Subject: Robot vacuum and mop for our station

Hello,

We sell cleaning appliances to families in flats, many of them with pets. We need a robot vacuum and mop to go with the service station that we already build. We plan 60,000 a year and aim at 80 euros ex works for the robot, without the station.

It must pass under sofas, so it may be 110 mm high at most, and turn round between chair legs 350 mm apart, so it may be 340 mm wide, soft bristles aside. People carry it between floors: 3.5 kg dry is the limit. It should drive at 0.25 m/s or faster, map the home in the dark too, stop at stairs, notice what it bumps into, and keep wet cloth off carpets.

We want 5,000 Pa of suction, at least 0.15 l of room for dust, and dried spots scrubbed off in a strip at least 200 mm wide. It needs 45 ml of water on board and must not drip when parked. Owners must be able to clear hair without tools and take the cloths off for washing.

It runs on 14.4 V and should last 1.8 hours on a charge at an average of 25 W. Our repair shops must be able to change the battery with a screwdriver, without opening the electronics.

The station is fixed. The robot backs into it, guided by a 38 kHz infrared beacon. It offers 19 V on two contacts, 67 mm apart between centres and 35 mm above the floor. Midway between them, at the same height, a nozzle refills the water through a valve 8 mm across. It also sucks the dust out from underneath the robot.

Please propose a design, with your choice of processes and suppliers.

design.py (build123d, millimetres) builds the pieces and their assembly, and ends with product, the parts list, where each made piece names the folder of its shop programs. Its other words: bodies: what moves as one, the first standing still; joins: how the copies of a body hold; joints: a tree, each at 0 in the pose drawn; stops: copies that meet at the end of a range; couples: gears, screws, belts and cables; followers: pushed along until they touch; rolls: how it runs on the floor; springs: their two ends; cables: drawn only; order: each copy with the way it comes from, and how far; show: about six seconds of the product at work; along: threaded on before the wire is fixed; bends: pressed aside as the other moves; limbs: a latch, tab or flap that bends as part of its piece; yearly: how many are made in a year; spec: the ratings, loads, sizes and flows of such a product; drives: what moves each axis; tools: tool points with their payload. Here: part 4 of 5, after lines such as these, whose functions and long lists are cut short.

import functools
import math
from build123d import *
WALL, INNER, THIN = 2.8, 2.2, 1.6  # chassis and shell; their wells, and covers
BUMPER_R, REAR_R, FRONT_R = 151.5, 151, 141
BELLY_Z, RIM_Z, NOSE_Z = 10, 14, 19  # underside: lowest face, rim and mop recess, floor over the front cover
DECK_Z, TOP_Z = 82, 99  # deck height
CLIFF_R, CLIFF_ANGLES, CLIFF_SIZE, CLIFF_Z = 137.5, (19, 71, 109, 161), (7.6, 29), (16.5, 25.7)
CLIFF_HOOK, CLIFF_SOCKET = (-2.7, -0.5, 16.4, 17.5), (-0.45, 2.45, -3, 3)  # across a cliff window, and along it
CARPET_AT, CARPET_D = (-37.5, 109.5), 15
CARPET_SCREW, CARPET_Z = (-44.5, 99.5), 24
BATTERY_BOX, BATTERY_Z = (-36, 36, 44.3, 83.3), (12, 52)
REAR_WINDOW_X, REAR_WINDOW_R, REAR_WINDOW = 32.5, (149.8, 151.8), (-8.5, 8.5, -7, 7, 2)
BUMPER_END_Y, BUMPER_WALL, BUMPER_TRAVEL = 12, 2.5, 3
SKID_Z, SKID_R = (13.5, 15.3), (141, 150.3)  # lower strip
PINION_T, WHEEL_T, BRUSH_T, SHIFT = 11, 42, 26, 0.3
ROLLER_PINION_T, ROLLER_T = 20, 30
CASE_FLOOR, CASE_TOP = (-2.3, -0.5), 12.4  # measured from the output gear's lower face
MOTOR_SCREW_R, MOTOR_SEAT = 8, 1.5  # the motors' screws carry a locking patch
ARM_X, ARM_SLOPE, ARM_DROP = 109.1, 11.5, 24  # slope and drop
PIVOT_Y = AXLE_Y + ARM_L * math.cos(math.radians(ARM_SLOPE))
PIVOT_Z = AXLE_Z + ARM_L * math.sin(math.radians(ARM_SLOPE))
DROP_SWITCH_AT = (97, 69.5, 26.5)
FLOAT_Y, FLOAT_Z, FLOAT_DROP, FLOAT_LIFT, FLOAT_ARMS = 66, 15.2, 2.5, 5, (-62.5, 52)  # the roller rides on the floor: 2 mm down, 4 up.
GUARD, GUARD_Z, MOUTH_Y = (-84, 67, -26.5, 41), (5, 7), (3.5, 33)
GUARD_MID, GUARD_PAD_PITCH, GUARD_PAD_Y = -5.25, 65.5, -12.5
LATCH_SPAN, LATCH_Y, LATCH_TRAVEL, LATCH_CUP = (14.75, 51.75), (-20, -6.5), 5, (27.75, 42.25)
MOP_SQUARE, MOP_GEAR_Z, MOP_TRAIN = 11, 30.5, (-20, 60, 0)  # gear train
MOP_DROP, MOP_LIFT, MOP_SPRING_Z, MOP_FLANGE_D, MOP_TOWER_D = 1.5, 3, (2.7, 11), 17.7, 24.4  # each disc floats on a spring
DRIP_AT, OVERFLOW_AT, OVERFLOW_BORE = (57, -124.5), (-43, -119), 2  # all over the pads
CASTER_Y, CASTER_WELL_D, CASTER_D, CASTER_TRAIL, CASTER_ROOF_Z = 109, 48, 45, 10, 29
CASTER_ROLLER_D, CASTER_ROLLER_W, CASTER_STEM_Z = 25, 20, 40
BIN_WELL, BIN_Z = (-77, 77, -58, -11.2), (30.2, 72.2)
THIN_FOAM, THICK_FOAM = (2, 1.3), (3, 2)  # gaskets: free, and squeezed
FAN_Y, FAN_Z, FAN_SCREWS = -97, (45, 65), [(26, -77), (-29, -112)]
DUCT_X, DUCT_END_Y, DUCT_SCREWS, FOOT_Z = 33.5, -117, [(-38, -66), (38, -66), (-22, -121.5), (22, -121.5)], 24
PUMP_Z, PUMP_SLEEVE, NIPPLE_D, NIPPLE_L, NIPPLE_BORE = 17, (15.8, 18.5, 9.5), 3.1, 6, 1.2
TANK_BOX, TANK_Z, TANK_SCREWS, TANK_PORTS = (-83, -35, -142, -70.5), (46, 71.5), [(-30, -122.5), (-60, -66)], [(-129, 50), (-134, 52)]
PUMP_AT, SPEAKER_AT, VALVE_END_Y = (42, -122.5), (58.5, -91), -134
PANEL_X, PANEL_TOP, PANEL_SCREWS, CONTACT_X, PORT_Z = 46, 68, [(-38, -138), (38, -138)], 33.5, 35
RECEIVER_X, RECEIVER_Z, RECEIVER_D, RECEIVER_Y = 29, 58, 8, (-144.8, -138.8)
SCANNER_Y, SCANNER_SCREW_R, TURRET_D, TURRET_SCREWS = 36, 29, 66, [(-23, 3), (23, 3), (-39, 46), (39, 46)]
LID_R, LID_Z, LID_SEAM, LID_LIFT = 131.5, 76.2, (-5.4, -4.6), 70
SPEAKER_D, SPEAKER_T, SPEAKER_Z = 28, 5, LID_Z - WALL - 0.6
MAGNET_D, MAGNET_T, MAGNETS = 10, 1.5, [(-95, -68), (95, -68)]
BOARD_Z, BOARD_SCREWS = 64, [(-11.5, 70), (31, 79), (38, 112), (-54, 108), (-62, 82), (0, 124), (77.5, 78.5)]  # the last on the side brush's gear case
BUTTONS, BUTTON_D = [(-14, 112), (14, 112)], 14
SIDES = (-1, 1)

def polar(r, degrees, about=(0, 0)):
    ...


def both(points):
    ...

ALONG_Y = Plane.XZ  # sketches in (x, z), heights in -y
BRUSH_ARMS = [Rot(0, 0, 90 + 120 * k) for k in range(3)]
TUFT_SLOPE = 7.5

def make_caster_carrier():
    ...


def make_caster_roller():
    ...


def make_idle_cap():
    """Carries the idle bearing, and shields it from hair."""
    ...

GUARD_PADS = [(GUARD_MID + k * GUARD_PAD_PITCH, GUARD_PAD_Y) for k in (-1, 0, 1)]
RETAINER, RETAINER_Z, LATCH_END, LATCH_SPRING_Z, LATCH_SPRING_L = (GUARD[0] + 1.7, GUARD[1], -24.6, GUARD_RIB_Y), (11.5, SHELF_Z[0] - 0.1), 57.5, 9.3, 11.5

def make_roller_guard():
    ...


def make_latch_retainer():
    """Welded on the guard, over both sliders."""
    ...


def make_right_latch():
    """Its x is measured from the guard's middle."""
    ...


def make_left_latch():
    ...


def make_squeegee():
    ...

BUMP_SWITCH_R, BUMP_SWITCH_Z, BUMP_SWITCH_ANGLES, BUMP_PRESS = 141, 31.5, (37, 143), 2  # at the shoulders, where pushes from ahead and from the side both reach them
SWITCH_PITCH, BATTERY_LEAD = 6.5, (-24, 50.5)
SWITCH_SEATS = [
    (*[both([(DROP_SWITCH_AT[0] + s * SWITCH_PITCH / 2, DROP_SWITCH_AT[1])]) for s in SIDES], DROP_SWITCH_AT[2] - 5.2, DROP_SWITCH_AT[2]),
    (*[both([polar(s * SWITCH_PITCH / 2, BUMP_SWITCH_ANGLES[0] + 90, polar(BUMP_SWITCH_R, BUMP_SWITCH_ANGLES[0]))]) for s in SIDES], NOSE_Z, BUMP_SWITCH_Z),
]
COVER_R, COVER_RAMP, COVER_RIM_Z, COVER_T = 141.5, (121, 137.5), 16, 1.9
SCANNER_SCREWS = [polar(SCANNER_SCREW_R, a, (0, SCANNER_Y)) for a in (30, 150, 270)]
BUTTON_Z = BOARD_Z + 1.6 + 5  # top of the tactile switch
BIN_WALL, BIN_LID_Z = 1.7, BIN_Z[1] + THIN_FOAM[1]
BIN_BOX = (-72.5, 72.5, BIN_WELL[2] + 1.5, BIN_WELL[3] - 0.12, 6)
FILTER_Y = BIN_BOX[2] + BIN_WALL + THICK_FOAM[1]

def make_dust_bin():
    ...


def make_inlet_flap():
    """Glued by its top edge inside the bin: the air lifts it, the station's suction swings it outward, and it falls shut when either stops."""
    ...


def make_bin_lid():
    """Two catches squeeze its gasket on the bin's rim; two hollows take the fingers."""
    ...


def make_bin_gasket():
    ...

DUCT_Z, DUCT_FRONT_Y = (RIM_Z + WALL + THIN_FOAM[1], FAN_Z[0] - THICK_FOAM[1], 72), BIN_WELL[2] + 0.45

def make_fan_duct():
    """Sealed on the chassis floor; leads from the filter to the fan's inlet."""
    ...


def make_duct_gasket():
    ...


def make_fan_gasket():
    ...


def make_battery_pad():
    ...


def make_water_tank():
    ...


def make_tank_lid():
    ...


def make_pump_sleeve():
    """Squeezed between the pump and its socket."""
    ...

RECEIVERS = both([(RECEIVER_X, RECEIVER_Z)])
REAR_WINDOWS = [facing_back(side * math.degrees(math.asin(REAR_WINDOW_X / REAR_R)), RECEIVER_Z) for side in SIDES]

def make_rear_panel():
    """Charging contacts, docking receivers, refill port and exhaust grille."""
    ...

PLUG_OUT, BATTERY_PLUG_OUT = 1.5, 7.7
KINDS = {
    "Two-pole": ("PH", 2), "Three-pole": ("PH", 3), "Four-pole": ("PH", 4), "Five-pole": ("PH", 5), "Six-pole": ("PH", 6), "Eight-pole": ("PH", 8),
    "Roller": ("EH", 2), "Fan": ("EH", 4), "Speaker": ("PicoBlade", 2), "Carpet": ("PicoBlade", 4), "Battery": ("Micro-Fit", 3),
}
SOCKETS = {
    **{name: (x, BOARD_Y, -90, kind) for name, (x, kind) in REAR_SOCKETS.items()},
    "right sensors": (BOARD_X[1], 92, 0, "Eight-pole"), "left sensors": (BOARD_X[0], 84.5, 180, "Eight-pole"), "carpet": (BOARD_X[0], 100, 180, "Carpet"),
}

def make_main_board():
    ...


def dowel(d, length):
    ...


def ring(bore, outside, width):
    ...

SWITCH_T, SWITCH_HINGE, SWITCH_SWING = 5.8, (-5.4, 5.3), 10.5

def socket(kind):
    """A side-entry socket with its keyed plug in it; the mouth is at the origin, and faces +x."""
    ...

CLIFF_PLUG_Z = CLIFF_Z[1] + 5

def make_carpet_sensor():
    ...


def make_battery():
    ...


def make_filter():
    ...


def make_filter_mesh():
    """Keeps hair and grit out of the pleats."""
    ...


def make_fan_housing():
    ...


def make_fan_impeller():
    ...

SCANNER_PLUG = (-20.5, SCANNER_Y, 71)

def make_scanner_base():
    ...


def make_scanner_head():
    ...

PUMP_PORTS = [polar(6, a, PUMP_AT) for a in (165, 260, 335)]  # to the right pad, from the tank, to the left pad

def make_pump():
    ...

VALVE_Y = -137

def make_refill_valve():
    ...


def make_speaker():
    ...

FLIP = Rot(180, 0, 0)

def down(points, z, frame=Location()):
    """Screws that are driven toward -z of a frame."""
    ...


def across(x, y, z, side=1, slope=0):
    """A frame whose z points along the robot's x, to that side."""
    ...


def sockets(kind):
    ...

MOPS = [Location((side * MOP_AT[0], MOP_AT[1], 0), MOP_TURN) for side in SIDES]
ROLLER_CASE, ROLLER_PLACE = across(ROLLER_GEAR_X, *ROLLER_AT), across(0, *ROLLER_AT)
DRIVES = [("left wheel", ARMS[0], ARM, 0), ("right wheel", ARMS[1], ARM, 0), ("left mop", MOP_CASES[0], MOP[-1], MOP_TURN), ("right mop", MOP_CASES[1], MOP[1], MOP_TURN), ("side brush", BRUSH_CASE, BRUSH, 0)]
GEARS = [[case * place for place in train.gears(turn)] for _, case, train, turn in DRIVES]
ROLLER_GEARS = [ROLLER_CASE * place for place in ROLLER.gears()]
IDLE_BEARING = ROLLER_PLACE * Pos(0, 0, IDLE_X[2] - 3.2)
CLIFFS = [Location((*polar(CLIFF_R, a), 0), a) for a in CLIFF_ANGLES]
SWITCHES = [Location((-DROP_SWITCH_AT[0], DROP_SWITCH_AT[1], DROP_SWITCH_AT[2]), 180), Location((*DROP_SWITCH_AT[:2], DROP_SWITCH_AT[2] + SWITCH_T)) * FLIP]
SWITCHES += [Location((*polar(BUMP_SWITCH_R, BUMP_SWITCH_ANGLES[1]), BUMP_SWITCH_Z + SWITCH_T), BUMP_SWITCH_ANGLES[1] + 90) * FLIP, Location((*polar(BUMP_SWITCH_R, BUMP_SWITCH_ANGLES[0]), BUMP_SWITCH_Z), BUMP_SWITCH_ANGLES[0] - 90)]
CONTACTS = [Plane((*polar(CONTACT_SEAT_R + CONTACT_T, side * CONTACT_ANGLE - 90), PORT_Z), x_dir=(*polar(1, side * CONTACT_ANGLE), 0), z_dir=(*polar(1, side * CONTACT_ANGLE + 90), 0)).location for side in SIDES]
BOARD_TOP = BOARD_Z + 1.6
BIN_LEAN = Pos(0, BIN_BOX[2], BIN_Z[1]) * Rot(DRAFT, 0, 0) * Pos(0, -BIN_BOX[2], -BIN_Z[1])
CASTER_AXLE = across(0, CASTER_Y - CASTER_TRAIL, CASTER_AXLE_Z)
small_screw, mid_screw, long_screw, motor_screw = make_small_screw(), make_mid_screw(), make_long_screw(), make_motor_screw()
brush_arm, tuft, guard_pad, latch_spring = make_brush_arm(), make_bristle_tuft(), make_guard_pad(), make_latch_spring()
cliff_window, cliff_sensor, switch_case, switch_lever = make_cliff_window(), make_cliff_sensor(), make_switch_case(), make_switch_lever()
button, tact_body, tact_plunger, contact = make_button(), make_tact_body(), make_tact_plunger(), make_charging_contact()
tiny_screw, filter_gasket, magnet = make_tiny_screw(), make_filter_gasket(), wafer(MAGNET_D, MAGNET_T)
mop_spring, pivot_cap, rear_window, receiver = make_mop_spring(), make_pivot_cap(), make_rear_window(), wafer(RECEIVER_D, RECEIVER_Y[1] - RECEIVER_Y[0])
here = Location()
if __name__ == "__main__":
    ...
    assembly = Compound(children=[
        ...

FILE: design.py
        ROLLER_PLACE * make_idle_cap(),  # Idle cap-1
        IDLE_BEARING * ring(3, 4.3, 3),  # Idle bearing inner ring-1
        IDLE_BEARING * ring(4.4, 7, 3),  # Idle bearing outer ring-1
        here * make_roller_guard(),  # Roller guard-1
        here * make_squeegee(),  # Squeegee-1
        *[Pos(*at, GUARD_Z[0] - 2) * guard_pad for at in GUARD_PADS],  # Guard pad
        Pos(GUARD_MID, 0, 0) * make_left_latch(),  # Left latch-1
        Pos(GUARD_MID, 0, 0) * make_right_latch(),  # Right latch-1
        *[across(GUARD_MID + side * LATCH_END, sum(LATCH_Y) / 2, LATCH_SPRING_Z, side) * latch_spring for side in SIDES],  # Latch spring
        here * make_latch_retainer(),  # Latch retainer-1
        Pos(0, CASTER_Y, 0) * make_caster_carrier(),  # Caster carrier-1
        CASTER_AXLE * make_caster_roller(),  # Caster roller-1
        CASTER_AXLE * Pos(0, 0, -14) * dowel(3, 28),  # Caster axle-1
        Pos(0, CASTER_Y, CASTER_STEM_Z + 0.2) * ring(3.2, 9, 0.8),  # Caster washer-1
        Pos(0, CASTER_Y, CASTER_STEM_Z + 1) * mid_screw,  # Caster screw-1
        CLIFFS[0] * cliff_window,  # Grey cliff window-1
        *[at * cliff_window for at in CLIFFS[1:]],  # Cliff window
        *[at * cliff_sensor for at in CLIFFS],  # Cliff sensor
        here * make_carpet_sensor(),  # Carpet sensor-1
        Pos(*CARPET_SCREW, CARPET_Z + 1.5) * small_screw,  # Sensor screw-1
        *[at * switch_case for at in SWITCHES],  # Switch
        *[at * switch_lever for at in SWITCHES],  # Switch lever
        *[at * tiny_screw for _, screws, _, seat in SWITCH_SEATS for at in down(screws, seat + SWITCH_T)],  # Switch screw
        Pos(0, sum(BATTERY_BOX[2:]) / 2, BELLY_Z + COVER_T) * make_battery(),  # Battery-1
        Pos(0, sum(BATTERY_BOX[2:]) / 2, BATTERY_Z[1] - 4) * make_battery_pad(),  # Battery pad-1
        Pos(0, 0, BOARD_Z) * make_main_board(),  # Main board-1
        *[at * mid_screw for at in down(BOARD_SCREWS, BOARD_TOP)],  # Board screw
        *[at * socket("Two-pole") for at in sockets("Two-pole")],  # Two-pole socket
        *[at * socket("Three-pole") for at in sockets("Three-pole")],  # Three-pole socket
        *[at * socket("Four-pole") for at in sockets("Four-pole")],  # Four-pole socket
        *[at * socket("Five-pole") for at in sockets("Five-pole")],  # Five-pole socket
        *[at * socket("Six-pole") for at in sockets("Six-pole")],  # Six-pole socket
        *[at * socket("Eight-pole") for at in sockets("Eight-pole")],  # Eight-pole socket
        *[at * socket("Roller") for at in sockets("Roller")],  # Roller socket
        *[at * socket("Fan") for at in sockets("Fan")],  # Fan socket
        *[at * socket("Speaker") for at in sockets("Speaker")],  # Speaker socket
        *[at * socket("Carpet") for at in sockets("Carpet")],  # Carpet socket
        *[at * socket("Battery") for at in sockets("Battery")],  # Battery socket
        *[Pos(*at, BOARD_TOP) * tact_body for at in BUTTONS],  # Tactile switch
        *[Pos(*at, BOARD_TOP) * tact_plunger for at in BUTTONS],  # Tactile plunger
        *[Pos(at) * button for at in BUTTONS],  # Button
        here * make_scanner_base(),  # Scanner base-1
        Pos(0, SCANNER_Y, 0) * make_scanner_head(),  # Scanner head-1
        *[at * small_screw for at in down(SCANNER_SCREWS, LID_Z + THIN)],  # Scanner screw
        Pos(*SPEAKER_AT, SPEAKER_Z) * make_speaker(),  # Speaker-1
        here * make_dust_bin(),  # Dust bin-1
        here * make_bin_lid(),  # Bin lid-1
        Pos(0, 0, BIN_LID_Z - THIN_FOAM[0]) * make_bin_gasket(),  # Bin gasket-1
        here * make_inlet_flap(),  # Inlet flap-1
        BIN_LEAN * make_filter(),  # Filter-1
        BIN_LEAN * make_filter_mesh(),  # Filter mesh-1
        *[BIN_LEAN * Pos(0, y, 0) * ALONG_Y.location * filter_gasket for y in (BIN_BOX[2], FILTER_Y)],  # Filter gasket
        Pos(0, 0, RIM_Z + WALL) * make_duct_gasket(),  # Duct gasket-1
        here * make_fan_duct(),  # Fan duct-1
        *[at * mid_screw for at in down(DUCT_SCREWS, FOOT_Z + 2)],  # Duct screw
        Pos(0, FAN_Y, DUCT_Z[1]) * make_fan_gasket(),  # Fan gasket-1
        here * make_fan_housing(),  # Fan housing-1
        Pos(0, FAN_Y, 0) * make_fan_impeller(),  # Fan impeller-1
        *[at * mid_screw for at in down(FAN_SCREWS, FAN_Z[0] + 2)],  # Fan screw
        here * make_water_tank(),  # Water tank-1
        here * make_tank_lid(),  # Tank lid-1
        *[at * mid_screw for at in down(TANK_SCREWS, TANK_Z[0] + 2)],  # Tank screw
        here * make_pump(),  # Pump-1
        Pos(*PUMP_AT, PUMP_Z) * make_pump_sleeve(),  # Pump sleeve-1
        here * make_rear_panel(),  # Rear panel-1
        here * make_refill_valve(),  # Refill valve-1
        *[at * contact for at in CONTACTS],  # Charging contact
        *[on.offset(REAR_WINDOW_R[0]).location * rear_window for on in REAR_WINDOWS],  # Rear window
        *[at * receiver for at in down(RECEIVERS, -RECEIVER_Y[1], ALONG_Y.location)],  # Docking receiver
        *[at * mid_screw for at in down(PANEL_SCREWS, FOOT_Z + 2)],  # Panel screw
    ])


# ---------------------------------------------------------------- product
def n(name, *numbers):
    return [f"{name}-{k}" for k in numbers or (1,)]


def first(name, count):
    return n(name, *range(1, count + 1))


def point(place, *at):
    return [round(v, 3) for v in (place * Pos(*at or (0, 0, 0))).position]


def way(place, *along):
    return [round(v, 5) for v in (place * Pos(*along or (0, 0, 1))).position - place.position]


def made(name, material, finish, folder=None, **more):
    return {name: {"folder": folder or name.lower().replace(" ", "_"), "material": material, "finish": finish, **more}}


def bought(names, what, **more):
    return {name: {"bought": what, **more} for name in names.split(", ")}


def hinge(name, on, place, **more):
    return {"name": name, "type": "hinge", "on": on, "moves": name, "at": point(place), "axis": way(place), **more}


def slide(name, on, at, axis, travel, **more):
    return {"name": name, "type": "slide", "on": on, "moves": name, "at": list(at), "axis": list(axis), "range": [0, travel], **more}


def put(names, source=None, travel=40, **more):
    return {"put": names, **({"from": list(source), "travel": travel} if source else {}), **more}


def group(name, *steps):
    return {"group": name, "steps": list(steps)}


GREY, WHITE, BLACK, PALE, POM, NYLON, FILLED = "#96959a plastic", "white plastic", "black plastic", "#a9aab0 plastic", "acetal (POM)", "PA6", "PA6-GF30"
ABOVE, BELOW, LEFT, RIGHT, AHEAD, BEHIND = (0, 0, 1), (0, 0, -1), (-1, 0, 0), (1, 0, 0), (0, 1, 0), (0, -1, 0)
HANDS = ("left", "right")
MOTOR_THREADS = [{"male": False, "d": 2.5, "pitch": 0.45, "from": [s * MOTOR_SCREW_R, 0, 0], "to": [s * MOTOR_SCREW_R, 0, -3]} for s in SIDES]
MOTOR_385 = "brushed DC motor size 385 with a knurled 12 mm shaft and a PTC against stalling, 12 V, 9500 rpm, 0.008 N m, 0.9 A"
MOTOR_500 = "brushed DC motor size 500 with a knurled 7 mm shaft and a PTC against stalling, 12 V, 9000 rpm, 0.003 N m, 0.4 A"
FAN, SCANNER = "brushless vacuum fan motor with driver, 14.4 V 35 W, 5000 Pa", "360 degree time-of-flight laser scanner with its motor, 5 V 1.5 W"
SWITCH, TACT = "lever microswitch 12.8 x 5.8 x 6.5, 30 V 1 A", "SMD tact switch PTS645, 6 x 6, 5 high, 1.6 N"
SEALED, FILTER = "stainless ball bearing 688-2RS, 8 x 16 x 5, sealed on both sides", "pleated HEPA filter cassette 64 x 36 x 9 with a mesh pre-filter"
SOLD_AS = {  # the name by its poles, and the grams of a pole
    "PH": ("JST PH socket S{}B-PH-K with its plug, 2 A", 0.13), "EH": ("JST EH socket S{}B-EH with its plug, 3 A", 0.16),
    "PicoBlade": ("Molex PicoBlade socket 53048-0{}10 with its plug, 1 A", 0.05), "Micro-Fit": ("Molex Micro-Fit 3.0 socket 43650-0{}00 with its plug, 8.5 A", 0.37),
}
SOCKET_COPIES = [copy for kind in KINDS for copy in first(f"{kind} socket", len(sockets(kind)))]

PIECES = {
    **made("Chassis", "PC-ABS", GREY), **made("Front cover", "ABS", "#dcdde0 plastic"), **made("Rear strip", "ABS", PALE),
    **made("Upper shell", "PC-ABS", WHITE), **made("Lid", "ABS", WHITE), **made("Top cover", "ABS", WHITE), **made("Scanner guard", "ABS", WHITE), **made("Button", "ABS", PALE),
    **made("Bumper", "PC-ABS", WHITE), **made("Bumper window", "PC", BLACK), **made("Bumper strip", "ABS", "#b0b0b2 plastic"),
    **made("Bumper spring", "stainless spring steel 301", "stainless steel", flexible=True),
    **made("Swing arm", FILLED, BLACK), **made("Arm cover", FILLED, BLACK), **made("Wheel hub", "ABS", BLACK), **made("Tyre", "TPE", "black rubber"),
    **made("Left wheel pod", "ABS", BLACK), **made("Right wheel pod", "ABS", BLACK),
    **made("Wheel spring", "spring steel", "steel"), **made("Latch spring", "stainless steel 304", "stainless steel"), **made("Mop spring", "stainless steel 304", "stainless steel"),
    **made("Wheel gear", FILLED, BLACK), **made("Wheel cluster gear", "sintered steel", "steel"),
    **made("Output gear", NYLON, WHITE), **made("Brush gear", NYLON, WHITE), **made("Roller gear", NYLON, WHITE),
    **made("Cluster gear", POM, WHITE), **made("Roller cluster gear", POM, WHITE), **made("Long pinion", NYLON, WHITE), **made("Short pinion", NYLON, WHITE),
    **made("Left mop case", FILLED, BLACK), **made("Right mop case", FILLED, BLACK), **made("Left mop case lid", FILLED, BLACK), **made("Right mop case lid", FILLED, BLACK),
    **made("Brush case", FILLED, BLACK), **made("Brush case lid", FILLED, BLACK),
    **made("Mop disc", "ABS", GREY), **made("Mop cap", POM, "#858585 plastic"), **made("Mop stem", POM, "#7c7c7c plastic"), **made("Stem plug", "TPE", "#7c7c7c rubber"),
    **made("Pad backing", "fabric", "grey fabric"),
    **made("Brush hub", "ABS", "#404040 plastic"), **made("Brush arm", "TPE", "black rubber"), **made("Felt washer", "felt", "grey felt"),
    **made("Roller housing", "ABS", GREY), **made("Throat", "TPE", "grey rubber"), **made("Roller gear case", FILLED, "#929090 plastic"), **made("Roller gear cover", FILLED, "#929090 plastic"),
    **made("Pivot cap", POM, GREY), **made("Inlet duct", "ABS", BLACK), **made("Inlet gasket", "foam", "black foam"), **made("Inlet flap", "rubber", "black rubber"),
    **made("Roller core", "ABS", "dark grey plastic"), **made("Roller sleeve", "TPE", "#505050 rubber"), **made("Roller plug", "ABS", "dark grey plastic"), **made("Idle cap", POM, GREY),
    **made("Roller guard", "ABS", PALE), **made("Squeegee", "rubber", "#303034 rubber"), **made("Guard pad", "felt", "#4c4c4c felt"),
    **made("Left latch", POM, "#929294 plastic"), **made("Right latch", POM, "#929294 plastic"), **made("Latch retainer", "ABS", PALE),
    **made("Caster carrier", POM, BLACK), **made("Caster roller", NYLON, "#202020 plastic"),
    **made("Cliff window", "PC", BLACK), **made("Grey cliff window", "PC", "#989898 plastic", "cliff_window"),
    **made("Battery pad", "foam", "black foam"), **made("Main board", "FR4", "green"),
    **made("Dust bin", "ABS", "clear"), **made("Bin lid", "ABS", "dark grey plastic"), **made("Bin gasket", "foam", "black foam"),
    **made("Filter gasket", "foam", "black foam"), **made("Fan duct", "ABS", BLACK), **made("Duct gasket", "foam", "black foam"), **made("Fan gasket", "foam", "black foam"),
    **made("Water tank", "ABS", "clear"), **made("Tank lid", "ABS", "clear"), **made("Pump sleeve", "silicone", "grey rubber"), **made("Rear panel", "ABS", WHITE),
    **made("Charging contact", "brass C260", "nickel", set=True), **made("Rear window", "PC", BLACK),
    **bought("Shell screw", "TAPPING 2.9x32"), **bought("Switch screw", "TAPPING 1.9x10"), **bought("Magnet", "MAGNET 10x1.5"),
    **bought("Cover screw, Bumper screw, Leaf screw, Guard screw, Case screw, Foot screw, Cap screw, Scanner screw, Pivot screw, Sensor screw", "TAPPING 2.2x6.5"),
    **bought("Wheel screw, Pod screw, Stem screw, Roller case screw, Caster screw, Board screw, Duct screw, Fan screw, Tank screw, Panel screw, Inlet screw", "TAPPING 2.6x8"),
    **bought("Motor screw", "ISO7045 M2.5x4"), **bought("Gear pin", "ISO2338 2x14"), **bought("Caster axle", "ISO2338 3x28"),
    **bought("Roller pin", "half-length grooved pin ISO 8745 3x12", material="stainless steel 303", finish="stainless steel", grams=0.65),
    **bought("Caster washer", "large washer ISO7093 M3, 9 x 0.8", material="steel", finish="zinc steel", grams=0.35),
    **bought("Bearing inner ring, Bearing outer ring", "BEARING 688"), **bought("Idle bearing inner ring, Idle bearing outer ring", "BEARING 683"),
    **bought("Mop bearing inner ring", SEALED, material="stainless steel 420", finish="stainless steel", grams=1.4), **bought("Mop bearing outer ring", SEALED, material="stainless steel 420", finish="stainless steel", grams=2.4),
    **bought("Gear bush", "sintered bronze bush 2 x 3 x 6", material="sintered bronze", finish="bronze", grams=0.16),
    **bought("Brush bush", "sintered bronze bush 8 x 12 x 10", material="sintered bronze", finish="bronze", grams=4.2),
    **bought("Wheel motor", MOTOR_385 + ", with Hall encoder", material="steel", finish="zinc steel", grams=80, threads=MOTOR_THREADS),
    **bought("Wheel motor shaft", MOTOR_385 + ", with Hall encoder", material="steel", finish="steel", grams=0.5),
    **bought("Roller motor", MOTOR_385, material="steel", finish="zinc steel", grams=75.2, threads=MOTOR_THREADS),
    **bought("Roller motor shaft", MOTOR_385, material="steel", finish="steel", grams=0.5),
    **bought("Flat motor", MOTOR_500, material="steel", finish="zinc steel", grams=45, threads=MOTOR_THREADS),
    **bought("Flat motor shaft", MOTOR_500, material="steel", finish="steel", grams=0.3),
    **bought("Pad pile", "looped microfibre mop cloth, 112 round", material="fabric", finish="#a3adae fabric", grams=14),
    **bought("Bristle tuft", "tuft of nylon bristles, 0.2 x 45", material="PA6", finish=BLACK, grams=0.4, flexible=True),
    **bought("Cliff sensor", "reflective infrared cliff sensor module with a 4-pole JST SH socket, 3.3 V", material="FR4", finish="green", grams=1.5),
    **bought("Docking receiver", "potted infrared receiver module 8 x 6, 38 kHz, 3.3 V", material="PC", finish=BLACK, grams=0.5),
    **bought("Carpet sensor", "ultrasonic carpet sensor module 14.6 with a screw ear, 3.3 V", material="aluminium", finish="#484848 plastic", grams=4),
    **bought("Switch", SWITCH, material="pbt", finish=BLACK, grams=0.5), **bought("Switch lever", SWITCH, material="stainless steel 301", finish="stainless steel", grams=0.1),
    **bought("Tactile switch", TACT, material="pa6", finish=BLACK, grams=0.25), **bought("Tactile plunger", TACT, material="pom", finish="grey plastic", grams=0.03),
    **{f"{kind} socket": {"bought": SOLD_AS[series][0].format(poles), "material": "pa6", "finish": WHITE, "grams": round(SOLD_AS[series][1] * poles, 2)} for kind, (series, poles) in KINDS.items()},
    **bought("Battery", "lithium-ion battery pack 4S1P 18650, 14.4 V 3500 mAh, with protection board, thermistor and socket", material="PVC", finish="blue plastic", grams=210),
    **bought("Scanner base", SCANNER, material="PC", finish=BLACK, grams=80), **bought("Scanner head", SCANNER, material="PC", finish=BLACK, grams=35),
    **bought("Speaker", "waterproof mylar speaker 28 mm, 8 ohm, 1 W", material="zinc steel", finish="zinc steel", grams=5.5),
    **bought("Filter", FILTER, material="paper", finish="white", grams=9.5), **bought("Filter mesh", FILTER, material="fabric", finish="grey fabric", grams=0.5),
    **bought("Fan housing", FAN, material="pbt", finish=BLACK, grams=125), **bought("Fan impeller", FAN, material="pbt", finish="grey plastic", grams=15),
    **bought("Pump", "micro peristaltic water pump with gear motor and two outlets, 5 V 1 W", material="pom", finish=WHITE, grams=28),  # at rest its rollers pinch both tubes shut, so the tank can't siphon
    **bought("Refill valve", "water check valve 8, with flange and elbow barb", material="pom", finish="grey plastic", grams=2),
}

BODIES = {"frame": n("Chassis"), "bumper": n("Bumper") + n("Bumper window") + n("Bumper strip") + first("Bumper screw", 6), "lid": n("Lid") + n("Magnet", 3, 4)}
JOINTS, COUPLES, JOINS, ORDER = [], [], [], []
OUTPUTS = first("Wheel gear", 2) + first("Output gear", 2) + n("Brush gear")
CLUSTERS = [n("Wheel cluster gear", k) + n("Cluster gear", k) for k in (1, 2)] + [n("Cluster gear", k, k + 1) for k in (3, 5, 7)]
PINIONS = first("Long pinion", 2) + first("Short pinion", 3)
MOTORS = first("Wheel motor", 2) + first("Flat motor", 3)
SHAFTS = first("Wheel motor shaft", 2) + first("Flat motor shaft", 3)
CASES = first("Swing arm", 2) + n("Left mop case") + n("Right mop case") + n("Brush case")
CASE_LIDS = first("Arm cover", 2) + n("Left mop case lid") + n("Right mop case lid") + n("Brush case lid")
CASE_SCREWS = [n("Case screw", *range(a, b)) for a, b in zip((1, 5, 9, 12, 15, 18), (5, 9, 12, 15, 18, 21))]

for k, hand in enumerate(HANDS):
    BODIES[f"{hand} arm"] = [CASES[k], CASE_LIDS[k], MOTORS[k], *CASE_SCREWS[k]] + [c for name in ("Gear pin", "Motor screw", "Bearing outer ring") for c in n(name, 2 * k + 1, 2 * k + 2)]
    JOINTS.append(hinge(f"{hand} arm", "frame", across(SIDES[k] * ARM_X, PIVOT_Y, PIVOT_Z), range=[0, ARM_DROP], lifted=True))

TOOLS = [n("Wheel hub", k) + n("Tyre", k) + n("Wheel screw", k) for k in (1, 2)]
TOOLS += [n("Mop stem", k) + n("Stem screw", k) + n("Mop spring", k) + n("Stem plug")[: 2 - k] for k in (1, 2)]
TOOLS += [n("Brush hub") + first("Brush arm", 3) + first("Bristle tuft", 3)]

for k, (name, case, train, _) in enumerate(DRIVES):
    pair = (2 * k + 1, 2 * k + 2)
    gears, names = [OUTPUTS[k], *CLUSTERS[k], PINIONS[k]], [name, f"{name} gear 2", f"{name} gear 1", f"{name} rotor"]
    kind, numbers = ("Bearing", pair) if k < 2 else ("Mop bearing", [b - 4 for b in pair])
    rings = [n(f"{kind} inner ring", b) + n(f"{kind} outer ring", b) for b in numbers] if k < 4 else []
    out, back = way(case), way(case, 0, 0, -1)
    sense = round(way(case)[0]) if k < 2 else 1  # both wheels turn about +x
    for place, gear, body in zip(GEARS[k], gears, names):
        BODIES[body] = [gear]
        JOINTS.append(hinge(body, f"{HANDS[k]} arm" if k < 2 else "frame", place if sense > 0 else place * FLIP))
    BODIES[name] += TOOLS[k] + [inner for inner, _ in rings]
    BODIES[names[3]].append(SHAFTS[k])
    COUPLES += [{"follows": names[s + 1], "drive": names[s], "ratio": -driven / driving, "between": [gears[s + 1], gears[s]]} for s, (driven, driving) in enumerate(train.stages)]
    JOINS += [[PINIONS[k], SHAFTS[k], "press"], *[[pin, CASES[k], "press"] for pin in n("Gear pin", *pair)]]
    JOINS += [[outer, CASES[k], "press"] for _, outer in rings] + [[inner, OUTPUTS[k], "press"] for inner, _ in rings]
    motor, motor_screws = [MOTORS[k], SHAFTS[k]], n("Motor screw", *pair)
    steps = [put([CASES[k]]), *([put(rings[0], out, 25), put(rings[1], back, 15)] if rings else [put(n("Brush bush"), back, 15)]), put(n("Gear pin", *pair), out, 20)]
    if k < 2:
        steps += [put(motor, back, 45), put(motor_screws, out, 20), put([PINIONS[k]], out, 15)]
        bush = n("Gear bush", k + 1)
        BODIES[names[1]] += bush
        JOINS.append([*bush, gears[1], "press"])
        steps.append(group(f"{name} bushed gear", put([gears[1]]), put(bush, back, 15)))
        gears[1] = f"@{name} bushed gear"
    steps += [put([gear], out, 35) for gear in gears[:3]]
    if k < 2:
        steps += [put([CASE_LIDS[k]], out, 15), put(CASE_SCREWS[k], out, 15)]
        steps += [group(f"{name} tyred", put(TOOLS[k][:1]), put(TOOLS[k][1:2], in_place="poured")), put([f"@{name} tyred"], back, 30), put(TOOLS[k][2:], back, 15)]
    else:
        steps += [group(f"{name} motor", put([CASE_LIDS[k]]), put(motor, out, 15), put(motor_screws, back, 15), put([PINIONS[k]], back, 15)), put([f"@{name} motor"], out, 20), put(CASE_SCREWS[k], out, 30)]
    ORDER.append(group(f"{name} drive", *steps))

for k, (hand, mop) in enumerate(zip(HANDS, MOPS), 1):
    BODIES[f"{hand} pad"] = [c for name in ("Mop disc", "Mop cap", "Pad backing", "Pad pile") for c in n(name, k)] + n("Cap screw", *range(4 * k - 3, 4 * k + 1))
    JOINTS.append(slide(f"{hand} pad", f"{hand} mop", point(mop, 0, 0, MOP_SPRING_Z[1]), ABOVE, MOP_LIFT, range=[-MOP_DROP, MOP_LIFT], lifted=True, holds_by="load"))

LATCHES, SWITCH_NAMES = n("Left latch") + n("Right latch"), ["left drop switch", "right drop switch", "left bump switch", "right bump switch"]
GUARD_PARTS = n("Roller guard") + n("Squeegee") + first("Guard pad", 3) + n("Latch retainer") + first("Latch spring", 2)
BODIES.update({
    "roller housing": n("Roller housing") + n("Throat") + n("Roller gear case") + n("Roller gear cover") + first("Roller case screw", 2) + CASE_SCREWS[5] + n("Roller motor") + n("Motor screw", 11, 12)
    + n("Gear pin", 11) + n("Bearing outer ring", 5) + n("Idle cap") + n("Idle bearing outer ring") + GUARD_PARTS,
    "roller": n("Roller core") + n("Roller sleeve") + n("Roller plug") + n("Roller pin") + n("Idle bearing inner ring") + n("Roller gear") + n("Bearing inner ring", 5),
    "roller cluster": n("Roller cluster gear"), "roller rotor": n("Roller motor shaft") + n("Long pinion", 3),
    "left latch": LATCHES[:1], "right latch": LATCHES[1:],
    "caster": n("Caster carrier") + n("Caster axle") + n("Caster washer") + n("Caster screw"), "caster roller": n("Caster roller"),
    "scanner": n("Scanner head"), "fan": n("Fan impeller"),
    "bin": n("Dust bin") + n("Bin lid") + n("Bin gasket") + n("Inlet flap") + n("Filter") + n("Filter mesh") + first("Filter gasket", 2),
    **{name: n("Switch lever", k) for k, name in enumerate(SWITCH_NAMES, 1)},
    **{f"{hand} button": n("Button", k) + n("Tactile plunger", k) for k, hand in enumerate(HANDS, 1)},
})

JOINTS += [
    hinge("roller housing", "frame", across(0, FLOAT_Y, FLOAT_Z, -1), range=[-FLOAT_DROP, FLOAT_LIFT], lifted=True, holds_by="load"),
    hinge("roller", "roller housing", ROLLER_PLACE), hinge("roller cluster", "roller housing", ROLLER_GEARS[1]), hinge("roller rotor", "roller housing", ROLLER_GEARS[2]),
    *[slide(f"{hand} latch", "roller housing", (GUARD_MID + side * sum(LATCH_CUP) / 2, sum(LATCH_Y) / 2, GUARD_Z[1]), (side, 0, 0), LATCH_TRAVEL) for hand, side in zip(HANDS, SIDES)],
    hinge("caster", "frame", Pos(0, CASTER_Y, CASTER_ROOF_Z + 5)), hinge("caster roller", "caster", CASTER_AXLE),
    slide("bumper", "frame", (0, FRONT_R, SKID_Z[1]), BEHIND, BUMPER_TRAVEL),  # it also gives 1.5 sideways, up the flanks of its notches
    hinge("scanner", "frame", Pos(0, SCANNER_Y, DECK_Z)), hinge("fan", "frame", Pos(0, FAN_Y, FAN_Z[1])),
    slide("lid", "frame", (0, MAGNETS[0][1], LID_Z), ABOVE, LID_LIFT, loose=True),
    slide("bin", "frame", (0, -35, BIN_Z[0]), ABOVE, 55, comes_out=True, holds_by=["Filter gasket-1", "Fan duct-1"], after={"lid": LID_LIFT}),
    *[hinge(name, "frame", place * Pos(*SWITCH_HINGE, SWITCH_T / 2) * FLIP, range=[0, SWITCH_SWING]) for name, place in zip(SWITCH_NAMES, SWITCHES)],
    *[slide(f"{hand} button", "frame", (*at, BUTTON_Z), BELOW, 0.25) for hand, at in zip(HANDS, BUTTONS)],
]
COUPLES += [
    {"follows": "roller cluster", "drive": "roller", "ratio": -ROLLER_T / ROLLER_PINION_T, "between": ["Roller cluster gear-1", "Roller gear-1"]},
    {"follows": "roller rotor", "drive": "roller cluster", "ratio": -WHEEL_T / PINION_T, "between": ["Long pinion-3", "Roller cluster gear-1"]},
]
CUPS = n("Grey cliff window") + first("Cliff window", 3)
JOINS += [
    *[[f"Tyre-{k}", f"Wheel hub-{k}", "overmould"] for k in (1, 2)], *[[f"Pad pile-{k}", f"Pad backing-{k}", "sew"] for k in (1, 2)],
    *[[f"Brush arm-{k}", f"Bristle tuft-{k}", "overmould"] for k in (1, 2, 3)], *[[f"Brush arm-{k}", "Brush hub-1", "snap"] for k in (1, 2, 3)], ["Brush hub-1", "Brush gear-1", "snap"],
    *[[f"Pad backing-{k}", f"Mop disc-{k}", "glue"] for k in (1, 2)],  # hook and loop, which peels off for washing
    ["Stem plug-1", "Mop stem-1", "press"], ["Brush bush-1", "Brush case-1", "press"], ["Bumper window-1", "Bumper-1", "weld"],
    ["Long pinion-3", "Roller motor shaft-1", "press"], ["Gear pin-11", "Roller gear case-1", "press"], ["Bearing outer ring-5", "Roller gear case-1", "press"], ["Bearing inner ring-5", "Roller gear-1", "press"],
    ["Roller sleeve-1", "Roller core-1", "overmould"], ["Roller plug-1", "Roller core-1", "weld"], ["Roller pin-1", "Roller plug-1", "press"],
    ["Idle bearing inner ring-1", "Roller pin-1", "press"], ["Idle bearing outer ring-1", "Idle cap-1", "press"], ["Throat-1", "Roller housing-1", "snap"],
    ["Roller guard-1", "Roller housing-1", "snap"],  # it swings off its hooks when both latches are slid
    ["Latch retainer-1", "Roller guard-1", "weld"], ["Squeegee-1", "Roller guard-1", "glue"], *[[pad_, "Roller guard-1", "glue"] for pad_ in first("Guard pad", 3)],
    ["Caster axle-1", "Caster carrier-1", "snap"], ["Pump sleeve-1", "Pump-1", "press"], ["Pump sleeve-1", "Chassis-1", "press"], ["Battery pad-1", "Chassis-1", "glue"],
    *[[f"Cliff sensor-{k}", cup, "glue"] for k, cup in enumerate(CUPS, 1)], *[[f"Magnet-{k}", seat, "glue"] for k, seat in enumerate(n("Upper shell") * 2 + n("Lid") * 2, 1)],
    *[[switch, "Main board-1", "solder"] for switch in first("Tactile switch", 2) + SOCKET_COPIES], *[[f"Button-{k}", f"Tactile plunger-{k}", "rests"] for k in (1, 2)], ["Speaker-1", "Right mop case lid-1", "glue"],
    ["Bin lid-1", "Dust bin-1", "snap"], ["Bin gasket-1", "Bin lid-1", "glue"], ["Filter gasket-1", "Dust bin-1", "glue"], ["Filter gasket-2", "Filter-1", "glue"],
    ["Duct gasket-1", "Chassis-1", "glue"], ["Fan gasket-1", "Fan duct-1", "glue"], ["Inlet gasket-1", "Inlet duct-1", "glue"], ["Inlet flap-1", "Dust bin-1", "glue"],
    ["Top cover-1", "Upper shell-1", "snap"], *[[cup, "Chassis-1", "snap"] for cup in CUPS], *[[c, "Rear panel-1", "glue"] for c in first("Rear window", 2) + first("Docking receiver", 2)],
    ["Tank lid-1", "Water tank-1", "weld"], ["Refill valve-1", "Rear panel-1", "press"], *[[c, "Rear panel-1", "stake"] for c in first("Charging contact", 2)],
]

# Tyres, roller sleeve and brush arms are injected over their inserts
ORDER += [
    group("roller", put(n("Roller core")), put(n("Roller sleeve"), in_place="poured"), put(n("Roller plug"), LEFT, 15), put(n("Roller pin"), LEFT, 15),
          group("idle cap", put(n("Idle cap")), put(n("Idle bearing inner ring") + n("Idle bearing outer ring"), RIGHT, 10)), put(["@idle cap"], LEFT, 15)),
    group("guard", put(n("Roller guard")), put(n("Squeegee"), ABOVE, 20), put(first("Guard pad", 3), BELOW, 10), put(LATCHES, ABOVE, 20), put(first("Latch spring", 2), ABOVE, 15), put(n("Latch retainer"), ABOVE, 20)),
    group("roller unit", put(n("Roller housing")), put(n("Throat"), ABOVE, 20),
          group("roller drive", put(n("Roller gear case")), put(n("Bearing inner ring", 5) + n("Bearing outer ring", 5), RIGHT, 20), put(n("Gear pin", 11), RIGHT, 20),
                put(n("Roller motor") + n("Roller motor shaft"), LEFT, 20), put(n("Motor screw", 11, 12), RIGHT, 20), put(n("Long pinion", 3), RIGHT, 15), put(n("Roller gear"), RIGHT, 25), put(n("Roller cluster gear"), RIGHT, 20)),
          put(["@roller drive"], RIGHT, 60), put(first("Roller case screw", 2), RIGHT, 25), put(n("Roller gear cover"), RIGHT, 10), put(CASE_SCREWS[5], RIGHT, 15),
          put(["@roller"], path=[[-3, 0, 0], [0, 0, -40]])),
    group("roller module", put(["@guard"]), put(["@roller unit"], ABOVE, 25, aside={latch: [side * LATCH_TRAVEL, 0, 0] for latch, side in zip(LATCHES, SIDES)})),
    put(n("Chassis")),
    *[step for k, cup in enumerate(CUPS, 1) for step in (group(f"cliff sensor {k}", put([cup]), put(n("Cliff sensor", k), ABOVE, 12)), put([f"@cliff sensor {k}"], BELOW, 20))],
    put(n("Carpet sensor"), ABOVE, 60), put(n("Sensor screw"), ABOVE, 60), *[put(n("Switch", k) + n("Switch lever", k), ABOVE, 50) for k in (1, 2, 3, 4)], put(first("Switch screw", 4), ABOVE, 50),
    put(n("Bumper spring"), ABOVE, 40), put(first("Leaf screw", 2), ABOVE, 30),
    group("caster", put(n("Caster carrier")), group("caster roller", put(n("Caster roller")), put(n("Caster axle"), RIGHT, 30)), put(["@caster roller"], BELOW, 30)),
    put(["@caster"], BELOW), put(n("Caster washer"), ABOVE), put(n("Caster screw"), ABOVE),
    *[put([f"@{name} drive"], ABOVE, 70) for name, *_ in DRIVES[2:]], put(first("Foot screw", 9), ABOVE, 60), put(n("Speaker"), ABOVE),
    *[step for k, hand in enumerate(HANDS, 1) for step in (put([f"@{hand} wheel drive"], ABOVE, 80), put(n("Wheel spring", k), ABOVE, 20), put(n(f"{hand.title()} wheel pod"), ABOVE))], put(first("Pod screw", 6), ABOVE),
    put(["@roller module"], BELOW, 70), put(first("Pivot cap", 2), BELOW, 15), put(first("Pivot screw", 2), BELOW, 15), put(n("Rear strip"), BELOW, 15), put(n("Cover screw", 7, 8, 9), BELOW, 15),
    group("inlet", put(n("Inlet duct")), put(n("Inlet gasket"), BEHIND, 10)), put(["@inlet"], ABOVE, 30), put(first("Inlet screw", 2), ABOVE, 20),
    group("rear panel", put(n("Rear panel")), put(n("Refill valve"), AHEAD, 25), *[put(n("Charging contact", k), way(place, 0, 0, -1), 12) for k, place in enumerate(CONTACTS, 1)],
          put(first("Docking receiver", 2), AHEAD, 15), put(first("Rear window", 2), BEHIND, 10)),
    put(["@rear panel"], ABOVE, 60), put(first("Panel screw", 2), ABOVE, 60), group("pump", put(n("Pump")), put(n("Pump sleeve"), BELOW, 15)), put(["@pump"], ABOVE, 60),
    put(n("Duct gasket"), ABOVE, 60), put(n("Fan duct"), ABOVE, 60), put(first("Duct screw", 4), ABOVE, 60), put(n("Fan gasket"), ABOVE), put(n("Fan housing") + n("Fan impeller"), ABOVE), put(first("Fan screw", 2), ABOVE),
    group("tank", put(n("Water tank")), put(n("Tank lid"), ABOVE, 10)), put(["@tank"], ABOVE), put(first("Tank screw", 2), ABOVE),
    group("board", put(n("Main board")), put(SOCKET_COPIES, ABOVE, 10), *[put(n("Tactile switch", k) + n("Tactile plunger", k), ABOVE, 10) for k in (1, 2)]), put(["@board"], ABOVE, 20), put(first("Board screw", 7), ABOVE, 20),
    # All leads are plugged in now; the scanner's is drawn up through its hole in the shell, and plugged into the scanner above the deck
    put(n("Upper shell"), ABOVE, 80), put(first("Shell screw", 7), BELOW, 60), put(n("Scanner base") + n("Scanner head"), ABOVE), put(first("Scanner screw", 3), ABOVE, 25),
    put(n("Scanner guard"), ABOVE, 25), put(first("Guard screw", 4), ABOVE, 25), put(first("Magnet", 2), ABOVE, 25), put(first("Button", 2), ABOVE, 20), put(n("Top cover"), ABOVE, 30),
    put(n("Battery pad"), BELOW, 50), put(n("Battery"), BELOW, 50), put(n("Front cover"), BELOW, 20), put(first("Cover screw", 6), BELOW, 20),
    group("bumper", put(n("Bumper")), put(n("Bumper window"), BEHIND, 10)), put(["@bumper"], AHEAD, 150), put(n("Bumper strip"), BELOW, 20), put(first("Bumper screw", 6), BELOW, 20),
    group("side brush", put(n("Brush hub")), *[step for k in (1, 2, 3) for step in (group(f"brush arm {k}", put(n("Bristle tuft", k)), put(n("Brush arm", k), way(BRUSH_ARMS[k - 1] * Rot(0, TUFT_SLOPE, 0), -1, 0, 0), 12)), put([f"@brush arm {k}"], BELOW, 15))]),
    put(n("Felt washer"), BELOW, 15), put(["@side brush"], BELOW, 20),
    *[step for k, hand in enumerate(HANDS, 1) for step in (
        group(f"{hand} mop", put(n("Mop disc", k)), put(n("Mop stem", k), BELOW, 20), put(n("Mop spring", k), BELOW, 15), put(n("Mop cap", k), BELOW, 10), put(n("Cap screw", *range(4 * k - 3, 4 * k + 1)), BELOW, 15)),
        put([f"@{hand} mop"], BELOW, 20), put(n("Stem screw", k), BELOW, 25),
        group(f"{hand} pad", put(n("Pad backing", k)), put(n("Pad pile", k), BELOW, 10)), put([f"@{hand} pad"], BELOW, 10))], put(n("Stem plug"), BELOW, 10),
    group("bin", put(n("Dust bin")), put(n("Filter gasket"), BEHIND, 10), put(n("Inlet flap"), path=[[0, -5, 0], [0, 0, 30]]), group("filter", put(n("Filter") + n("Filter mesh")), put(n("Filter gasket", 2), BEHIND, 10)), put(["@filter"], ABOVE, 50),
          group("bin lid", put(n("Bin lid")), put(n("Bin gasket"), BELOW, 25)), put(["@bin lid"], ABOVE, 25)),
    put(["@bin"], ABOVE, 70), group("lid", put(n("Lid")), put(n("Magnet", 3, 4), BELOW, 10)), put(["@lid"], ABOVE, 25),
]


def lead(d, finish, corners, to="frame", aside=0, bend=None):
    """A wire or hose along straight runs, each corner rounded; its end lies on the body named."""
    corners = [Vector(c) for c in corners]
    ways = [(b - a).normalized() for a, b in zip(corners, corners[1:])]
    offset = ways[0].cross(Vector(0, 0, 1)) * aside
    through = [(corners[0] + offset, ways[0])]
    for corner, a, b in zip(corners[1:], ways, ways[1:]):
        reach = (bend or 3.1 * d) * math.tan(math.radians(a.get_angle(b)) / 2)
        through.append((corner - a * reach + offset, a))
        offset = offset.rotate(Axis((0, 0, 0), a.cross(b)), a.get_angle(b))
        through.append((corner + b * reach + offset, b))
    through.append((corners[-1] + offset, ways[-1]))
    through = [p for p, then in zip(through, through[1:]) if (p[0] - then[0]).length > 1.5] + through[-1:]
    bodies = ["frame"] * (len(through) - 1) + [to]
    return {"d": d, "finish": finish, "through": [[body, [round(v, 2) for v in at], [round(v, 3) for v in along]] for body, (at, along) in zip(bodies, through)]}


def pair(d, finish, corners, end=(), other_end=None, to="frame"):
    """A lead and its black return, side by side as far as their common corners go."""
    return [lead(d, colour, [*corners, *last], to, side * d / 2, 5 * d) for side, colour, last in zip(SIDES, (finish, BLACK_LEAD), (end, other_end or end))]


def plug(name, aside=0, straight=9, out=PLUG_OUT):
    """The first run of a lead, out of its plug."""
    x, y, facing, _ = SOCKETS[name]
    return [(*polar(out + run, facing, polar(aside, facing + 90, (x, y))), BOARD_TOP + 2.5) for run in (0, straight)]


def flipped(corners):
    return [(-x, y, z) for x, y, z in corners]


BLACK_LEAD, RED_LEAD, WHITE_LEAD, HOSE = "black rubber", "red rubber", "white rubber", "clear"
TO_ENCODER = [(45, PIVOT_Y, PIVOT_Z), (61.5, PIVOT_Y, PIVOT_Z)]  # on the arm's pivot, where it only twists
SIDE_CLIFF, FRONT_CLIFF = [polar(CLIFF_R + sum(CLIFF_SOCKET[:2]) / 2, a) for a in CLIFF_ANGLES[:2]]
TO_SIDE_CLIFF = [(112, 76, 60), (124, 71, 56), (131, 59, 53), (*SIDE_CLIFF, 52), (*SIDE_CLIFF, CLIFF_PLUG_Z)]
TO_FRONT_CLIFF = [(*polar(128, CLIFF_ANGLES[1]), 42), (*FRONT_CLIFF, 41), (*FRONT_CLIFF, CLIFF_PLUG_Z)]
TO_BUMP_SWITCH = [[(*polar(along, BUMP_SWITCH_ANGLES[0] + 90, polar(r, BUMP_SWITCH_ANGLES[0])), z) for r, z in ((127.5, 45.5), (129, BUMP_SWITCH_Z + 3), (BUMP_SWITCH_R - 5, BUMP_SWITCH_Z + 3))] for along in (0, -5)]
TO_DROP_SWITCH = [[(DROP_SWITCH_AT[0] + along, DROP_SWITCH_AT[1] + 4.5, z) for z in (42, DROP_SWITCH_AT[2] + 3.5)] for along in (0, -5)]
CHANNEL_X, TERMINAL_Z = 82.7, MOP_GEAR_Z + CASE_TOP + THIN + 22
TO_MOP_MOTOR = [[(100.8, -62, TERMINAL_Z), (100.8, -70.5, TERMINAL_Z)], [(90, -68, TERMINAL_Z), (91, -92, TERMINAL_Z), (99.5, -92, TERMINAL_Z)]]
BATTERY_LOOP = [(SOCKETS["battery"][0], 24.3, 50), (*BATTERY_LEAD, 61), (*BATTERY_LEAD, 48.4)]  # lets the pack come out of its well, to be unplugged
SCANNER_LOOP = [(-40, 50, 71.3), (-60, 30, 71.3), (-52, 14, 70), (-39, 22, 62), (-41, SCANNER_Y, 61.5), (SCANNER_PLUG[0], SCANNER_Y, 63), SCANNER_PLUG]  # reaches out over the deck
NIPPLE_X, HOSE_D, HOSE_Z = TANK_BOX[1] + NIPPLE_L, 3.5, 66.9
LEFT_CONTACT, RIGHT_CONTACT = both([(CONTACT_X, -143.2)])


def round_the_roller_motor(z):
    inboard = [(31, 32, z), (21.5, 15, z)] if z > BOARD_Z else [(21.5, 32, z)]  # beside the scanner, or under it
    return [*inboard, (21.5, -6, z), (CHANNEL_X, -6, z)]


# Rails, all on the main board:
#   14.4 V, 6.6 A with every drive at its rating, from the battery (own protection and thermistor; "battery" socket, 10 A slow fuse) through a latching MOSFET:
#     the left button switches it on, and the controller holds it on, and lets go when the pack runs low
#   19 V, 1.2 A from the charging contacts ("dock") to a BQ24650 step-down charger, 1 A and 16.8 V, which needs no firmware and so revives a flat pack
#   5 V, 2 A, step-down from 14.4 V, or on the dock from its 19 V: mapping computer with its radio, scanner, pump, amplifier; 3.3 V, 0.8 A, regulator from 5 V: controller, gyro, encoders, sensors
# Wheel motors (0.9 A, limited to 1.3 A) and their Hall encoders: a DRV8874 bridge, whose current output the controller reads to feel bumps in reverse, and two inputs each, "left wheel" and "right wheel"
# Roller (0.9 A, 2.4 A peak, "roller"), side brush and mops (0.4 A; "side brush", "left mop", "right mop"): a MOSFET and a flyback diode each,
#   a fuse, and a shunt that shows a stall; the right mop and the side brush share theirs
# Fan (2.4 A, own driver): fuse, speed command and tacho, "fan". Pump (0.2 A): MOSFET, "pump". Speaker: PAM8302 amplifier, "speaker". Scanner: 5 V and serial line to the computer, "scanner"
# Cliff sensors, bump switches and wheel-drop switches: inputs on "left sensors" and "right sensors"; a dropped wheel stops all drives. Carpet sensor: "carpet". Rear docking receivers: "dock"
# There are no brakes and no stop button
CABLES = [
    *[lead(1.8, colour, plug("battery", 0, 34, BATTERY_PLUG_OUT) + BATTERY_LOOP, aside=aside, bend=7.3) for colour, aside in ((RED_LEAD, -1.8), (WHITE_LEAD, 0), (BLACK_LEAD, 1.8))],
    *pair(1, WHITE_LEAD, plug("scanner", 0, 6) + SCANNER_LOOP),
    *pair(1.8, WHITE_LEAD, plug("left wheel", 0, 10) + flipped(TO_ENCODER), to="left arm"),
    *pair(1.8, WHITE_LEAD, plug("right wheel", 0, 10) + TO_ENCODER, to="right arm"),
    *pair(1.3, RED_LEAD, [*plug("roller", 0, 6), (54, 41, 54)], [(26.9, 36, 50), (26.9, 20.2, 51.4)], [(23, 36, 50), (20.5, 2.5, 50.5), (26.3, 2.5, 54)], "roller housing"),
    *pair(1.1, RED_LEAD, [*plug("side brush", 0, 7), (39.5, 57.5, 54.5), (39.5, 71, 60.8)], [(65, 70, 60.8), (66.5, 76.5, 60.8)], [(39.5, 83, 60.8), (45.3, 83.1, 60.5)]),
    *pair(1.2, RED_LEAD, [*plug("right mop", 0, 5), (32.5, 48, 69.6), *round_the_roller_motor(69.6), (CHANNEL_X, -52, 69.6)], *TO_MOP_MOTOR),
    *pair(1.1, RED_LEAD, [*plug("pump", 0, 5), (29, 48, 67.2), *round_the_roller_motor(67.2), (CHANNEL_X, -68, 67.2), (76, -100, 56), (61, -110, 48), (49.8, -114.7, 47.5)]),
    *pair(1.1, WHITE_LEAD, [*plug("speaker", 0, 3.5), (26, 47, 64.8), *round_the_roller_motor(64.8), (CHANNEL_X, -65, 64.8), (72, -66, 65.2), (SPEAKER_AT[0], -68, SPEAKER_Z - 3.8), (SPEAKER_AT[0], SPEAKER_AT[1] + 7, SPEAKER_Z - 3.8)]),
    *pair(1.3, WHITE_LEAD, [*plug("dock", 3, 6), (76, 46, 63.5), (75, 34, 62.3), *round_the_roller_motor(62.3), (CHANNEL_X, -64, 62.3), (38, -68, 62.3), (32, -100, 62.3)],
          [(RECEIVER_X, -124, RECEIVER_Z), (RECEIVER_X, RECEIVER_Y[1], RECEIVER_Z)], [(28, -110, 66.5), (14, -119, 67), (-RECEIVER_X, -117, 67), (-RECEIVER_X, -128, RECEIVER_Z), (-RECEIVER_X, RECEIVER_Y[1], RECEIVER_Z)]),
    *pair(1.6, RED_LEAD, [*plug("dock", -3, 6), (70, 46, 61), (69, 32, 59.4), *round_the_roller_motor(59.4), (CHANNEL_X, -64, 59.4), (40, -66, 56), (30, -108, 53), (25.5, -120, 47)],
          [(25.5, -133, 41), (*RIGHT_CONTACT, PORT_Z + 2.5)], [(23, -127.5, 41.5), (-26, -127.5, 41.5), (*LEFT_CONTACT, PORT_Z + 2.5)]),
    *pair(1.2, RED_LEAD, [*plug("left mop", 0, 6), (-CHANNEL_X, 20, 64), (-CHANNEL_X, -52, 64)], *map(flipped, TO_MOP_MOTOR[::-1])),
    *pair(1.8, RED_LEAD, [*plug("fan", 0, 6), (-CHANNEL_X, 10, 68.7), (-CHANNEL_X, -65.3, 68.7), (-39.7, -65.3, 68.7), (-11.3, FAN_Y + 11.3, 68)]),
    *pair(1.1, WHITE_LEAD, plug("right sensors", -3, 10) + TO_SIDE_CLIFF),
    *pair(1, WHITE_LEAD, [*plug("right sensors", -7, 6), (94, 78, 54)], *TO_DROP_SWITCH),
    *pair(1.1, WHITE_LEAD, [*plug("right sensors", 6, 9), (88, 101, 52), (64, 116, 46)] + TO_FRONT_CLIFF),
    *pair(1, WHITE_LEAD, [*plug("right sensors", 2, 10), (100, 84, 54)], *TO_BUMP_SWITCH),
    *pair(1.1, WHITE_LEAD, plug("left sensors", 3, 10) + flipped(TO_SIDE_CLIFF)),
    *pair(1, WHITE_LEAD, [*plug("left sensors", 7, 6), (-94, 75, 56)], *map(flipped, TO_DROP_SWITCH)),
    *pair(1.1, WHITE_LEAD, [*plug("left sensors", -6, 10), (-90, 96, 50), (-80, 106, 47), (-64, 116, 46)] + flipped(TO_FRONT_CLIFF)),
    *pair(1, WHITE_LEAD, [*plug("left sensors", -2, 14), (-100, 84, 54)], *map(flipped, TO_BUMP_SWITCH)),
    *pair(1.1, WHITE_LEAD, [*plug("carpet", 0, 9), (-86, 104, 52), (-64, 101, 53), (-46, 99, 42), (*CARPET_AT, 36), (*CARPET_AT, 25.5)]),
    # Silicone hoses, stretched over their nipples: refill valve to tank, tank to pump and pump to the two drip holes, 2 x 3.5; overflow, 3 x 5
    lead(HOSE_D, HOSE, [(-8, VALVE_Y, PORT_Z), (-16.7, VALVE_Y, PORT_Z), (NIPPLE_X + 8.7, *TANK_PORTS[1]), (NIPPLE_X, *TANK_PORTS[1])], bend=10.5),
    lead(HOSE_D, HOSE, [(NIPPLE_X, *TANK_PORTS[0]), (NIPPLE_X + 6, *TANK_PORTS[0]), (-11.5, TANK_PORTS[0][0], HOSE_Z), (*PUMP_PORTS[1], HOSE_Z), (*PUMP_PORTS[1], 54)]),
    lead(HOSE_D, HOSE, [(*PUMP_PORTS[0], 54), (*PUMP_PORTS[0], 70), (*DRIP_AT, 70), (*DRIP_AT, 22)]),
